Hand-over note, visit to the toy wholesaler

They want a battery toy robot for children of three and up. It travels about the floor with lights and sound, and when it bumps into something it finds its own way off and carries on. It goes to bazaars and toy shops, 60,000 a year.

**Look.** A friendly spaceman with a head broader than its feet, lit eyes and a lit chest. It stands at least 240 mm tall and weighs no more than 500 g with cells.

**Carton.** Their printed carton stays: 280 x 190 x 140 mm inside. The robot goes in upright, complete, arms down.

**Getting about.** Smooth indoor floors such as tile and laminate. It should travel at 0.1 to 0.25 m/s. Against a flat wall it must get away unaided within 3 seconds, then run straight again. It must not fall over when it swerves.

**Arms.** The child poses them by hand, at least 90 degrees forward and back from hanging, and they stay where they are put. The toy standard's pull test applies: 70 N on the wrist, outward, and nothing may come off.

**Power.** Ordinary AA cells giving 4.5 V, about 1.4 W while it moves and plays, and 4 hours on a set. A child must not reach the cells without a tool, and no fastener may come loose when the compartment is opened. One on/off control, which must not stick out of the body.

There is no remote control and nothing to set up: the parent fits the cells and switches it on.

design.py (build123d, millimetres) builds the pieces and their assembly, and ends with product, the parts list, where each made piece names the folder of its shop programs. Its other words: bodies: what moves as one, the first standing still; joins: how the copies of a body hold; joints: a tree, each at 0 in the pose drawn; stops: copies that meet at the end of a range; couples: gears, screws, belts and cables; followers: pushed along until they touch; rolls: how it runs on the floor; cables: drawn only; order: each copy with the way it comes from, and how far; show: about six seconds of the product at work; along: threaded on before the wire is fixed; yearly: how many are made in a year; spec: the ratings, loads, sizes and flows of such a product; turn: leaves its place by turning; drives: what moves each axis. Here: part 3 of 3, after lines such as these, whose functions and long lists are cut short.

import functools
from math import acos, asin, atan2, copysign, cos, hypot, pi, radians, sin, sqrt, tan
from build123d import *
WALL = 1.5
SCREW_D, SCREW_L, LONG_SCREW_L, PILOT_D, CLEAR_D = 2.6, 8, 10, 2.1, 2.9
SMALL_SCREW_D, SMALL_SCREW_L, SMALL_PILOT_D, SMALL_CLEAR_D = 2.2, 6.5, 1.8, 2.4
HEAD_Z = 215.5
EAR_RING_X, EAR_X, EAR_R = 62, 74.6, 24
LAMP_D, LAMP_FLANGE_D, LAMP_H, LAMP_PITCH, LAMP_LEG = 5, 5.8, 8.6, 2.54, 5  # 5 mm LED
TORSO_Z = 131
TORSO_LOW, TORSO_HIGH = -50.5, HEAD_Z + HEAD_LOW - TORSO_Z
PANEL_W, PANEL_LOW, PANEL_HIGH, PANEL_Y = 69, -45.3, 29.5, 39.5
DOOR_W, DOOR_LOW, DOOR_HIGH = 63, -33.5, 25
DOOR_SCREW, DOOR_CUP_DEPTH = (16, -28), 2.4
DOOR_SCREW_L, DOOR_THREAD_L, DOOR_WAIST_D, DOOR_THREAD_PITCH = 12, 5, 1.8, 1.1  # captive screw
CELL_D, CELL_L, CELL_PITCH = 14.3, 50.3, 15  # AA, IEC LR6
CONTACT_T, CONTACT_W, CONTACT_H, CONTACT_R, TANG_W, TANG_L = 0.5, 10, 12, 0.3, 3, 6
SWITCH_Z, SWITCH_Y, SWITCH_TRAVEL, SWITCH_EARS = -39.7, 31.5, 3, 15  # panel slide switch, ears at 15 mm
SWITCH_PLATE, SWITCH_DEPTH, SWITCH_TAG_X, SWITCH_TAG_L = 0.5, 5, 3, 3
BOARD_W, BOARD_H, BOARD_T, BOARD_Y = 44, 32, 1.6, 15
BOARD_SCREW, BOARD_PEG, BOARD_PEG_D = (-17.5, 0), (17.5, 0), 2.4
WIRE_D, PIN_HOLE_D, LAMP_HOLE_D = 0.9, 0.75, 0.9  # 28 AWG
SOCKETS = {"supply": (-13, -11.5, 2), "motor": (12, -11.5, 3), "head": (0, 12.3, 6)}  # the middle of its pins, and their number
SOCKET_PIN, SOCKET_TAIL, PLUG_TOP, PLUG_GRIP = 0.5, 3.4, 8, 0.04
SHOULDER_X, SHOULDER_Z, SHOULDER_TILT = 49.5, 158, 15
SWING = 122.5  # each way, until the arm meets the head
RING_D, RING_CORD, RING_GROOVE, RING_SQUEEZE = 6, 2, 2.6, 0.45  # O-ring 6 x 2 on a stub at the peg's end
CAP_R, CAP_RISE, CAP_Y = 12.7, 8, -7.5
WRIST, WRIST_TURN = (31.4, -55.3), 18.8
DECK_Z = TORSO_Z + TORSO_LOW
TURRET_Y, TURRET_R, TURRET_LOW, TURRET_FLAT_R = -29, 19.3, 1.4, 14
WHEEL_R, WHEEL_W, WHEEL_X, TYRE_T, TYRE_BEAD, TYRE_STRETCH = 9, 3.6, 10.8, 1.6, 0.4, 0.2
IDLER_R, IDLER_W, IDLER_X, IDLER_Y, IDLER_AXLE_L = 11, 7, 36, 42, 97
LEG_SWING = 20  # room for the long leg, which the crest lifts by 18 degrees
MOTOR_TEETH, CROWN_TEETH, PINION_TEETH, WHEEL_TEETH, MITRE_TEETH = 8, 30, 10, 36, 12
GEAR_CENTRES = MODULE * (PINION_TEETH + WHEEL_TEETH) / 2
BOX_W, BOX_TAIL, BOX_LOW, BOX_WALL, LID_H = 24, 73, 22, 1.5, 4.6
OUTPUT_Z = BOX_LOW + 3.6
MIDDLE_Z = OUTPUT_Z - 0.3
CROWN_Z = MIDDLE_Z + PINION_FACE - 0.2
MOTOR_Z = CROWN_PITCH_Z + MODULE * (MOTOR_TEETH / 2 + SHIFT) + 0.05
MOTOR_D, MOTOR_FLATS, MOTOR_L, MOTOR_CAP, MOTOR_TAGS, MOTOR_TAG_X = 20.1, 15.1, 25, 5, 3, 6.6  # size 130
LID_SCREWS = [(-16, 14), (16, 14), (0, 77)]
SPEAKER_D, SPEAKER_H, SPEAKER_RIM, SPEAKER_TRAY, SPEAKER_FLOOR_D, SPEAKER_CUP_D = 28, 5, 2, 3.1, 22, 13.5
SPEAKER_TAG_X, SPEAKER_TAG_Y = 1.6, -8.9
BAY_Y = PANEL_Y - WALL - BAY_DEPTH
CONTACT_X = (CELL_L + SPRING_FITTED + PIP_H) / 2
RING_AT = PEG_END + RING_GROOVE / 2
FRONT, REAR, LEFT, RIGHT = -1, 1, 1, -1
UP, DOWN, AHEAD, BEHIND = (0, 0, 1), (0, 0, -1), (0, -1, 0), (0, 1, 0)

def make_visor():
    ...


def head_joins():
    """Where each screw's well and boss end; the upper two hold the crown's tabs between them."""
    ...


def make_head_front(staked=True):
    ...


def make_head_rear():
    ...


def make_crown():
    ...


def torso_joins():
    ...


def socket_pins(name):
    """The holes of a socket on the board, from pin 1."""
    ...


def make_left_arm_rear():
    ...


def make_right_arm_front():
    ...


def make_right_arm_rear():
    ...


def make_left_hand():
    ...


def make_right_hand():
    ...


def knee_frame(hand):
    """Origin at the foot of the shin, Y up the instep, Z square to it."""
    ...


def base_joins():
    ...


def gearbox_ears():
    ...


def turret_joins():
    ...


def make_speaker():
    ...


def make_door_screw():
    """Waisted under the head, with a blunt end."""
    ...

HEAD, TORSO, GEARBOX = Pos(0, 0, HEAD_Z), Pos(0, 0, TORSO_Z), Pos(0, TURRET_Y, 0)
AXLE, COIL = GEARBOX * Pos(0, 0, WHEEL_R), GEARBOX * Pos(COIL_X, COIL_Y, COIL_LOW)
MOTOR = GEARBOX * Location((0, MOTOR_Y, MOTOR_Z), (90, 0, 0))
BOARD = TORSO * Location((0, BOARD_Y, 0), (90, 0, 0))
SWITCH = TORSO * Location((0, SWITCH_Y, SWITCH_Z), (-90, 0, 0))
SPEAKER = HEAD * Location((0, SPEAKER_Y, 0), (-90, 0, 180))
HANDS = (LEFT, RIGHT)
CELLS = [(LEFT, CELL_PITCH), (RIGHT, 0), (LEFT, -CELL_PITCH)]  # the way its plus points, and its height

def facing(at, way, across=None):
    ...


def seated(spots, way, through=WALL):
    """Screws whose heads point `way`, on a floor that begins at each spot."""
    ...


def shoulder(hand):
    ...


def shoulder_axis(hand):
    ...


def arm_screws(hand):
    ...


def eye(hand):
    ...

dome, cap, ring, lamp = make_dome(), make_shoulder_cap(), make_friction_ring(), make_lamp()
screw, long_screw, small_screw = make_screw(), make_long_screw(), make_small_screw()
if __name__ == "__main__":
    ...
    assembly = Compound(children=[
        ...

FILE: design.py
        shoulder(LEFT) * make_left_arm_rear(),  # Left arm rear-1
        shoulder(LEFT) * make_left_hand(),  # Left hand-1
        shoulder(RIGHT) * make_right_arm_front(),  # Right arm front-1
        shoulder(RIGHT) * make_right_arm_rear(),  # Right arm rear-1
        shoulder(RIGHT) * make_right_hand(),  # Right hand-1
        *[shoulder(hand) * facing((0, CAP_Y, 0), AHEAD, shoulder_axis(hand)) * cap for hand in HANDS],  # Shoulder cap
        *[shoulder(hand) * facing((0, 0, 0), shoulder_axis(hand)) * Pos(0, 0, -RING_AT) * ring for hand in HANDS],  # Friction ring
        HEAD * make_head_front(),  # Head front-1
        HEAD * make_head_rear(),  # Head rear-1
        HEAD * make_visor(),  # Visor-1
        HEAD * make_crown(),  # Crown-1
        *[HEAD * facing((hand * EAR_X, 0, 0), (hand, 0, 0)) * dome for hand in HANDS],  # Dome
        SPEAKER * make_speaker(),  # Speaker-1
        *[eye(hand) * lamp for hand in HANDS],  # Eye lamp
        *[GEARBOX * place * screw for place in seated([(x, y, MOTOR_Z) for x, y in LID_SCREWS], UP)],  # Lid screw
        *[place * screw for place in seated(gearbox_ears(), UP)],  # Gearbox screw
        *[place * screw for place in seated(base_joins(), DOWN)],  # Base screw
        *[place * screw for hand in HANDS for place in arm_screws(hand)],  # Arm screw
        *[TORSO * place * screw for place in seated(torso_joins(), BEHIND)],  # Torso screw
        *[HEAD * place * long_screw for place in seated(head_joins()[0], BEHIND)],  # Head screw
        TORSO * facing((DOOR_SCREW[0], PANEL_Y - DOOR_CUP_DEPTH, DOOR_SCREW[1]), BEHIND) * make_door_screw(),  # Door screw-1
        *[GEARBOX * place * small_screw for place in seated(turret_joins(), DOWN)],  # Turret screw
        *[SWITCH * facing((hand * SWITCH_EARS / 2, 0, -SWITCH_PLATE), DOWN) * small_screw for hand in HANDS],  # Switch screw
        BOARD * Pos(*BOARD_SCREW, BOARD_T) * small_screw,  # Board screw-1
    ])


# ---------------------------------------------------------------- product

WHITE, BLACK, NATURAL = "#eef2f8 plastic", "#16171a plastic", "#f0ead8 plastic"
BLUE, PALE_BLUE = "translucent #1590f5 plastic", "translucent #3fb0f8 plastic"
MOTOR_NAME, SWITCH_NAME = "small brushed DC motor 130, 6 V, 12500 rpm", "panel slide switch SPDT, ears at 15 mm, 1.5 A 12 V DC"
LAMP = {"bought": "self-flashing white LED, 5 mm, 20 mA", "material": "epoxy", "finish": "clear", "grams": 0.3}
SCREW, LONG_SCREW, SMALL_SCREW = ({"bought": f"TAPPING {d}x{length}"} for d, length in ((SCREW_D, SCREW_L), (SCREW_D, LONG_SCREW_L), (SMALL_SCREW_D, SMALL_SCREW_L)))
SPRUNG_CONTACTS = ["Bridge contact-1", "Lower bridge contact-1", "Spring contact-1"]
SOCKET_COPIES, PLUG_COPIES = ([f"{name.capitalize()} {half}-1" for name in SOCKETS] for half in ("socket", "plug"))
SPUR_RATIO, CROWN_RATIO = WHEEL_TEETH / PINION_TEETH, CROWN_TEETH / MOTOR_TEETH

# On 4.5 V the motor turns 9,400 rpm free and stalls at 2.7 mN m and 0.75 A; behind cells and fuses, at 2.2 mN m and 0.6 A.
# Through 48.6 : 1 at 70% that is 75 mN m, and 24 mN m at the 0.25 A that its fuse holds; rolling, 175 rpm and 0.165 m/s.
RATED_TORQUE, PEAK_TORQUE, WHEEL_SPEED = 0.024, 0.075, 1050


def made(material, finish, *names, **words):
    return {name: {"folder": name.lower().replace(" ", "_"), "material": material, "finish": finish, **words} for name in names}


def copies(name, first, last):
    return [f"{name}-{k}" for k in range(first, last + 1)]


def put(what, way=None, travel=0):
    what = [what] if isinstance(what, str) else what
    return {"put": what, "from": list(way), "travel": travel} if way else {"put": what}


def hinge(name, on, at, axis, **words):
    return {"name": name, "type": "hinge", "on": on, "moves": name, "at": list(at), "axis": list(axis), **words}


def arm_steps(name, hand, k):
    return {"group": f"{name.lower()} arm", "steps": [
        put(f"{name} arm front-1"), put(f"{name} hand-1", BEHIND, 25), put(f"Shoulder cap-{k}", AHEAD, 20), put(f"{name} arm rear-1", BEHIND, 25),
        put(copies("Arm screw", 3 * k - 2, 3 * k), BEHIND, 30), put(f"Friction ring-{k}", -Vector(shoulder_axis(hand)), 8)]}


def lead(colour, *points):
    return {"d": WIRE_D, "finish": f"{colour} plastic", "through": [["frame", list(at), list(Vector(way).normalized())] for at, way in points]}


def way_out(name, pin):
    """Where a lead leaves its plug."""
    return (BOARD * Pos(*socket_pins(name)[pin - 1], BOARD_T + PLUG_TOP)).position


def tang(hand, z):
    return hand * (CONTACT_X - TANG_L / 2), BAY_Y - WALL - CONTACT_T, TORSO_Z + z


def switch_tag(x):
    return (SWITCH * Pos(x, 0, -SWITCH_DEPTH - SWITCH_TAG_L)).position


def motor_lead(pin, hand, colour):
    start, tag = way_out("motor", pin), (MOTOR * Pos(hand * MOTOR_TAG_X, 0.9, -MOTOR_L - MOTOR_TAGS)).position
    tail = TURRET_Y + BOX_TAIL
    return lead(colour, (start, AHEAD), ((start.X, 0, start.Z - 6), DOWN), ((3 + 1.5 * hand, 2, DECK_Z), DOWN), ((tag.X, 20, 54), (0, 1, -0.3)),
                ((tag.X, tail + 1, tag.Z + 12), BEHIND), ((tag.X, tail + 7, tag.Z + 6), DOWN), ((tag.X, tail + 1, tag.Z), AHEAD), (tag, AHEAD))


def through_neck(pin):
    start = way_out("head", pin)
    return (start, AHEAD), ((start.X, 0, start.Z + 6), UP), ((start.X, 4, TORSO_Z + TORSO_HIGH + 4), UP)


def speaker_lead(pin, hand, colour):
    tag = (SPEAKER * Pos(-hand * SPEAKER_TAG_X, SPEAKER_TAG_Y, -SPEAKER_TRAY - 0.8)).position
    return lead(colour, *through_neck(pin), (tag, BEHIND))


def eye_lead(pin, hand, k, colour):
    leg, bend = (eye(hand) * Pos((2 * k - 1) * LAMP_PITCH / 2, 0, -LAMP_LEG)).position, 3.3 + k * LAMP_PITCH
    return lead(colour, *through_neck(pin), ((leg.X, leg.Y + bend, HEAD_Z - 10), UP), ((leg.X, leg.Y + bend, leg.Z - bend), UP), (leg, AHEAD))


product = {
    "name": "Robot 63, bump-and-go toy robot with light and sound",
    "yearly": 60000,
    "pieces": {
        **made("ABS", WHITE, "Head front", "Torso front", set=True),
        **made("ABS", WHITE, "Head rear", "Torso rear", "Battery door", "Leg housing", "Floor pan", "Left arm front", "Left arm rear", "Right arm front", "Right arm rear"),
        **made("ABS", BLACK, "Left leg strip", "Right leg strip", set=True),
        **made("ABS", BLACK, "Crown", "Turret cover"),
        **made("ABS", "#d0201a plastic", "Switch cap"),
        **made("PC", PALE_BLUE, "Visor", "Chest window"),
        **made("PC", BLUE, "Dome", "Shoulder cap", "Left hand", "Right hand"),
        **made("acetal (POM)", NATURAL, "Motor pinion", "Crown gear", "Middle gear", "Output gear", "Mitre gear"),
        **made("acetal (POM)", BLACK, "Gearbox case", "Gearbox lid", "Drive wheel", "Free wheel"),
        **made("PA6", BLACK, "Turret body"),
        **made("PP", BLACK, "Idler wheel"),
        **made("TPE", "black rubber", "Tyre"),
        **made("cold-heading steel C10C", "nickel", "Gear pin", "Upright shaft", "Drive axle", "Idler axle"),
        **made("brass C260", "nickel", "End contact", "Bridge contact", "Lower bridge contact", "Spring contact", set=True),
        **made("spring steel", "nickel", "Cell spring"),
        **made("spring steel", "steel", "Return spring", flexible=True),
        **made("FR4", "green", "Board"),
        "Motor": {"bought": MOTOR_NAME, "material": "steel", "finish": "zinc steel", "grams": 16.6},
        "Motor shaft": {"bought": MOTOR_NAME, "material": "steel", "finish": "steel", "grams": 0.27},
        "Motor capacitor": {"bought": "ceramic disc capacitor 100 nF 50 V", "material": "ceramic", "finish": "#c8702a plastic", "grams": 0.15},
        "Switch": {"bought": SWITCH_NAME, "material": "zinc steel", "finish": "zinc steel", "grams": 1},
        "Switch lever": {"bought": SWITCH_NAME, "material": "pom", "finish": "black plastic", "grams": 0.1},
        "Speaker": {"bought": "Mylar-cone toy speaker, 28 mm, 8 ohm, 0.5 W", "material": "zinc steel", "finish": "zinc steel", "grams": 5.5},
        "Chest lamp": LAMP, "Eye lamp": LAMP,
        "Cell": {"bought": "CELL AA"},
        **{f"{name.capitalize()} {half}": {"bought": kind.format(count), "material": "PA6", "finish": NATURAL, "grams": 0.06 * count} for name, (_, _, count) in SOCKETS.items()
           for half, kind in (("socket", "JST PH header B{}B-PH-K, 2 A"), ("plug", "JST PH plug PHR-{} with crimp contacts, 2 A"))},
        "Friction ring": {"bought": f"ORING {RING_D}x{RING_CORD}"},
        **{f"{name} screw": SCREW for name in ("Lid", "Gearbox", "Base", "Arm", "Torso")},
        "Head screw": LONG_SCREW,
        "Door screw": {"bought": f"captive pan-head tapping screw {SCREW_D} x {DOOR_SCREW_L}, waisted shank", "material": "steel", "finish": "zinc steel", "grams": 0.6,
                       "threads": [{"male": True, "d": SCREW_D, "pitch": -DOOR_THREAD_PITCH, "from": [0, 0, DOOR_THREAD_L - DOOR_SCREW_L], "to": [0, 0, -DOOR_SCREW_L]}]},
        **{f"{name} screw": SMALL_SCREW for name in ("Turret", "Switch", "Board")},
    },
    "bodies": {
        "frame": ["Floor pan-1"],
        "turret": ["Turret body-1", "Turret cover-1", *copies("Turret screw", 1, 2)],
        "drive axle": ["Drive axle-1", "Mitre gear-2", "Drive wheel-1", "Tyre-1"],
        "free wheel": ["Free wheel-1", "Tyre-2"],
        "upright shaft": ["Upright shaft-1", "Mitre gear-1", "Output gear-1"],
        "middle gear": ["Middle gear-1"],
        "crown gear": ["Crown gear-1"],
        "rotor": ["Motor shaft-1", "Motor pinion-1"],
        "return spring": ["Return spring-1"],
        "left idler": ["Idler wheel-1"],
        "right idler": ["Idler wheel-2"],
        "left shoulder": ["Left arm front-1", "Left arm rear-1", "Left hand-1", "Shoulder cap-1", "Friction ring-1", *copies("Arm screw", 1, 3)],
        "right shoulder": ["Right arm front-1", "Right arm rear-1", "Right hand-1", "Shoulder cap-2", "Friction ring-2", *copies("Arm screw", 4, 6)],
        "switch": ["Switch lever-1", "Switch cap-1"],
    },

    # Waist and neck are shut in by the shells above them, whose forked ribs pinch their flanges.
    "joins": [
        ["Head front-1", "Visor-1", "stake"], ["Torso front-1", "Chest window-1", "stake"],
        ["Left leg strip-1", "Leg housing-1", "stake"], ["Right leg strip-1", "Leg housing-1", "stake"],
        *[[pin, "Gearbox case-1", "press"] for pin in copies("Gear pin", 1, 2)],
        ["Motor pinion-1", "Motor shaft-1", "press"], ["Output gear-1", "Upright shaft-1", "press"], ["Mitre gear-1", "Upright shaft-1", "press"],
        ["Mitre gear-2", "Drive axle-1", "press"], ["Drive wheel-1", "Drive axle-1", "press"],
        ["Tyre-1", "Drive wheel-1", "press"], ["Tyre-2", "Free wheel-1", "press"],  # stretched over their beads
        *[[plate, "Torso rear-1", "stake"] for plate in ["End contact-1", *SPRUNG_CONTACTS]],  # tangs folded over
        *[[f"Cell spring-{k}", plate, "solder"] for k, plate in enumerate(SPRUNG_CONTACTS, 1)],
        *[[part, "Board-1", "solder"] for part in ("Chest lamp-1", *SOCKET_COPIES)], ["Motor capacitor-1", "Motor-1", "solder"],
        *[[*pair, "press"] for pair in zip(PLUG_COPIES, SOCKET_COPIES)],
        *[[part, "Head rear-1", "glue"] for part in ("Speaker-1", *copies("Eye lamp", 1, 2))],
    ],
    "joints": [
        hinge("upright shaft", "frame", (0, TURRET_Y, OUTPUT_Z), UP),
        hinge("turret", "upright shaft", AXLE.position, UP),  # its pivot turns in the gearbox case, but its angle counts from the shaft
        hinge("drive axle", "turret", AXLE.position, (1, 0, 0)),
        hinge("free wheel", "turret", (-WHEEL_X, TURRET_Y, WHEEL_R), (1, 0, 0)),
        hinge("middle gear", "frame", (0, TURRET_Y + GEAR_CENTRES, MIDDLE_Z), UP),
        hinge("crown gear", "frame", (0, TURRET_Y + 2 * GEAR_CENTRES, CROWN_Z), UP),
        hinge("rotor", "frame", MOTOR.position, BEHIND),
        hinge("return spring", "frame", COIL.position, UP, range=[0, LEG_SWING], flexes="Return spring-1"),
        hinge("left idler", "frame", (IDLER_X, IDLER_Y, IDLER_R), (1, 0, 0)),
        hinge("right idler", "frame", (-IDLER_X, IDLER_Y, IDLER_R), (1, 0, 0)),
        hinge("left shoulder", "frame", shoulder(LEFT).position, shoulder_axis(LEFT), range=[-SWING, SWING], holds_by=["Friction ring-1", "Torso rear-1"]),
        hinge("right shoulder", "frame", shoulder(RIGHT).position, shoulder_axis(RIGHT), range=[-SWING, SWING], holds_by=["Friction ring-2", "Torso rear-1"]),
        {"name": "switch", "type": "slide", "on": "frame", "moves": "switch", "at": list(SWITCH.position), "axis": [1, 0, 0], "range": [0, SWITCH_TRAVEL]},
    ],
    "stops": [
        {"joint": "left shoulder", "at": SWING, "between": ["Left arm rear-1", "Head rear-1"]},
        {"joint": "left shoulder", "at": -SWING, "between": ["Left arm front-1", "Head front-1"]},
        {"joint": "right shoulder", "at": -SWING, "between": ["Right arm rear-1", "Head rear-1"]},
        {"joint": "right shoulder", "at": SWING, "between": ["Right arm front-1", "Head front-1"]},
        *[{"joint": "switch", "at": at, "between": ["Switch lever-1", "Switch-1"]} for at in (0, SWITCH_TRAVEL)],
    ],
    "couples": [
        {"follows": "drive axle", "drive": "turret", "ratio": 1, "between": ["Mitre gear-2", "Mitre gear-1"]},
        {"follows": "middle gear", "drive": "upright shaft", "ratio": -SPUR_RATIO, "between": ["Middle gear-1", "Output gear-1"]},
        {"follows": "crown gear", "drive": "middle gear", "ratio": -SPUR_RATIO, "between": ["Crown gear-1", "Middle gear-1"]},
        {"follows": "rotor", "drive": "crown gear", "ratio": CROWN_RATIO, "between": ["Motor pinion-1", "Crown gear-1"]},
    ],
    "followers": [{"joint": "return spring", "between": ["Return spring-1", "Turret body-1"], "toward": -1}],
    # The mitre gears are a differential: each newton of push turns the turret with 19.8 mN m, and rolling takes 0.13 N.
    # The spring lies on the cam's flat with 2 N and holds the turret straight with 7 mN m, 9 with the greased friction: 0.45 N of push.
    "drives": [{"joint": "upright shaft", "by": ["Motor-1", "Motor shaft-1"], "rated": RATED_TORQUE, "peak": PEAK_TORQUE, "speed": WHEEL_SPEED}],
    "rolls": {"along": list(AHEAD), "driven_by": "drive axle",
              "wheels": [["drive axle", "Tyre-1"], ["free wheel", "Tyre-2"], ["left idler", "Idler wheel-1"], ["right idler", "Idler wheel-2"]]},
    # One rail: 4.5 V from three AA cells, 0.3 A running and 0.8 A with the motor stalled, on 28 AWG leads and 2 A plugs; no plug fits another's socket.
    # Plus contact - switch (the only stop; it cuts everything) - supply plug - board, with Q2 against reversed cells and a 0.75 A resettable fuse - minus contact.
    # Motor: straight on the rail behind a resettable fuse of its own, which holds 0.25 A and trips at 0.5 A; red and black pair through the waist to the motor plug.
    # Speaker: transistor Q1 of a tune chip, bought with its sound in mask ROM, which plays while it has power; yellow pair through the neck to the head plug.
    # Lamps flash by themselves, each on the rail behind a resistor: the eyes by blue and white pairs to the head plug, the chest lamp on the board.
    "cables": [
        lead("red", (tang(LEFT, CELL_PITCH), AHEAD), ((CONTACT_X - 2, 9, TORSO_Z + 5), DOWN), ((22, 9, TORSO_Z - 27), (-0.6, 0, -1)), (switch_tag(0), BEHIND)),
        lead("red", (switch_tag(SWITCH_TAG_X), AHEAD), ((-3, 10, TORSO_Z - 35), (-0.6, -0.6, 1)), ((-11, 0, TORSO_Z - 18), UP), (way_out("supply", 2), BEHIND)),
        lead("black", (tang(RIGHT, -CELL_PITCH), AHEAD), ((-20, 0, TORSO_Z - 13), (1, 0, 0)), (way_out("supply", 1), BEHIND)),
        motor_lead(1, RIGHT, "red"), motor_lead(3, LEFT, "black"),
        eye_lead(1, RIGHT, 1, "white"), eye_lead(2, RIGHT, 0, "blue"), speaker_lead(3, RIGHT, "yellow"),
        speaker_lead(4, LEFT, "yellow"), eye_lead(5, LEFT, 0, "blue"), eye_lead(6, LEFT, 1, "white"),
    ],
    # Each lead is soldered to its motor, lamp, speaker, switch or contact on the bench, before that is covered; the three plugs go in while the torso is open.
    # Gears, pins and both axles are greased as they go in, and so are the turret's pivot, collar and cam.
    "order": [
        {"group": "shaft", "steps": [put("Upright shaft-1"), put("Mitre gear-1", DOWN, 12)]},
        {"group": "drive wheel", "steps": [put("Drive wheel-1"), put("Tyre-1", (1, 0, 0), 8)]},
        {"group": "free wheel", "steps": [put("Free wheel-1"), put("Tyre-2", (-1, 0, 0), 8)]},
        {"group": "axle", "steps": [put("Drive axle-1"), put("Mitre gear-2", (1, 0, 0), 18), put("@drive wheel", (1, 0, 0), 12), put("@free wheel", (-1, 0, 0), 12)]},
        {"group": "motor", "steps": [put(["Motor-1", "Motor shaft-1"]), put("Motor pinion-1", AHEAD, 12), put("Motor capacitor-1", BEHIND, 10)]},
        {"group": "gearbox", "steps": [
            put("Gearbox case-1"), put(copies("Gear pin", 1, 2), UP, 20), put("Return spring-1", DOWN, 15), put("Turret body-1", DOWN, 15), put("@shaft", DOWN, 35), put("Output gear-1", UP, 20),
            put("@axle", DOWN, 20), put("Turret cover-1", DOWN, 15), put(copies("Turret screw", 1, 2), DOWN, 20),
            put("Middle gear-1", UP, 20), put("Crown gear-1", UP, 20), put("@motor", UP, 25), put("Gearbox lid-1", UP, 20), put(copies("Lid screw", 1, 3), UP, 20)]},
        {"group": "idlers", "steps": [put("Idler axle-1"), put("Idler wheel-1", (1, 0, 0), 15), put("Idler wheel-2", (-1, 0, 0), 15)]},
        {"group": "legs", "steps": [put("Leg housing-1"), put(["Left leg strip-1", "Right leg strip-1"], knee_frame(LEFT).z_axis.direction, 30)]},
        arm_steps("Left", LEFT, 1), arm_steps("Right", RIGHT, 2),
        {"group": "board", "steps": [put("Board-1"), put(["Chest lamp-1", *SOCKET_COPIES], AHEAD, 10)]},
        {"group": "switch", "steps": [put(["Switch-1", "Switch lever-1"]), put("Switch cap-1", BEHIND, 12)]},
        *[{"group": f"contact {k}", "steps": [put(plate), put(f"Cell spring-{k}", (way, 0, 0), 8)]} for k, (plate, (way, _)) in enumerate(zip(SPRUNG_CONTACTS, CELLS), 1)],
        {"group": "back", "steps": [
            put("Torso rear-1"), put(["End contact-1", "@contact 1", "@contact 2", "@contact 3"], BEHIND, 30),
            put("@switch", AHEAD, 55), put(copies("Switch screw", 1, 2), AHEAD, 55), put("@board", AHEAD, 35), put("Board screw-1", AHEAD, 35)]},
        {"group": "chest", "steps": [put("Torso front-1"), put("Chest window-1", BEHIND, 45)]},
        {"group": "back of head", "steps": [put("Head rear-1"), put("Speaker-1", AHEAD, 65), put(copies("Eye lamp", 1, 2), AHEAD, 35)]},
        {"group": "face", "steps": [put("Head front-1"), put("Visor-1", BEHIND, 55)]},
        put("Floor pan-1"), put("@idlers", UP, 45), put("@gearbox", UP, 45), put(copies("Gearbox screw", 1, 2), UP, 25),
        put(copies("Dome", 1, 2), UP, 30), put("@legs", UP, 55), put(copies("Base screw", 1, 4), DOWN, 45),
        put("@back", BEHIND, 60), put("@back of head", BEHIND, 50), put(PLUG_COPIES, AHEAD, 20),
        put(["@left arm", "@right arm"], AHEAD, 40), put("@chest", AHEAD, 50), put(copies("Torso screw", 1, 4), BEHIND, 60),
        put(copies("Dome", 3, 4), AHEAD, 40), put("Crown-1", AHEAD, 45), put("@face", AHEAD, 60), put(copies("Head screw", 1, 4), BEHIND, 70),
        put(copies("Cell", 1, 3), BEHIND, 25),
        {"put": ["Battery door-1"], "turn": {"at": [0, PANEL_Y, TORSO_Z + DOOR_HIGH], "axis": [1, 0, 0], "angle": 18}, "path": [[0, 1, -3.2], [0, 20, -3.2]]},
        put("Door screw-1", BEHIND, 20),
    ],
    "show": [
        {"move": {"switch": SWITCH_TRAVEL, "left shoulder": -45, "right shoulder": -30}, "light": True, "seconds": 1},
        {"move": {"upright shaft": -900, "turret": 900}, "seconds": 1.5, "steady": True},
        {"move": {"upright shaft": -1080, "left shoulder": 30, "right shoulder": 45}, "seconds": 1, "steady": True},
        {"move": {"upright shaft": -1260, "left shoulder": -90, "right shoulder": 90}, "seconds": 1, "steady": True},
        {"move": {"upright shaft": -2160, "turret": 1800, "left shoulder": 0, "right shoulder": 0}, "seconds": 1.5, "steady": True},
    ],
    # The mass, with cells, is an estimate. The load is the toy standard's pull, which spreads an arm.
    "spec": {"size": [187, 110, 270], "grams": 390, "volts": 4.5, "watts": 1.4, "run_hours": 4,
             "loads": [{"on": "Left arm front-1", "newtons": 70, "way": [1, 0, 0], "at": [SHOULDER_X + WRIST[0], 0, SHOULDER_Z + WRIST[1]]}]},
}
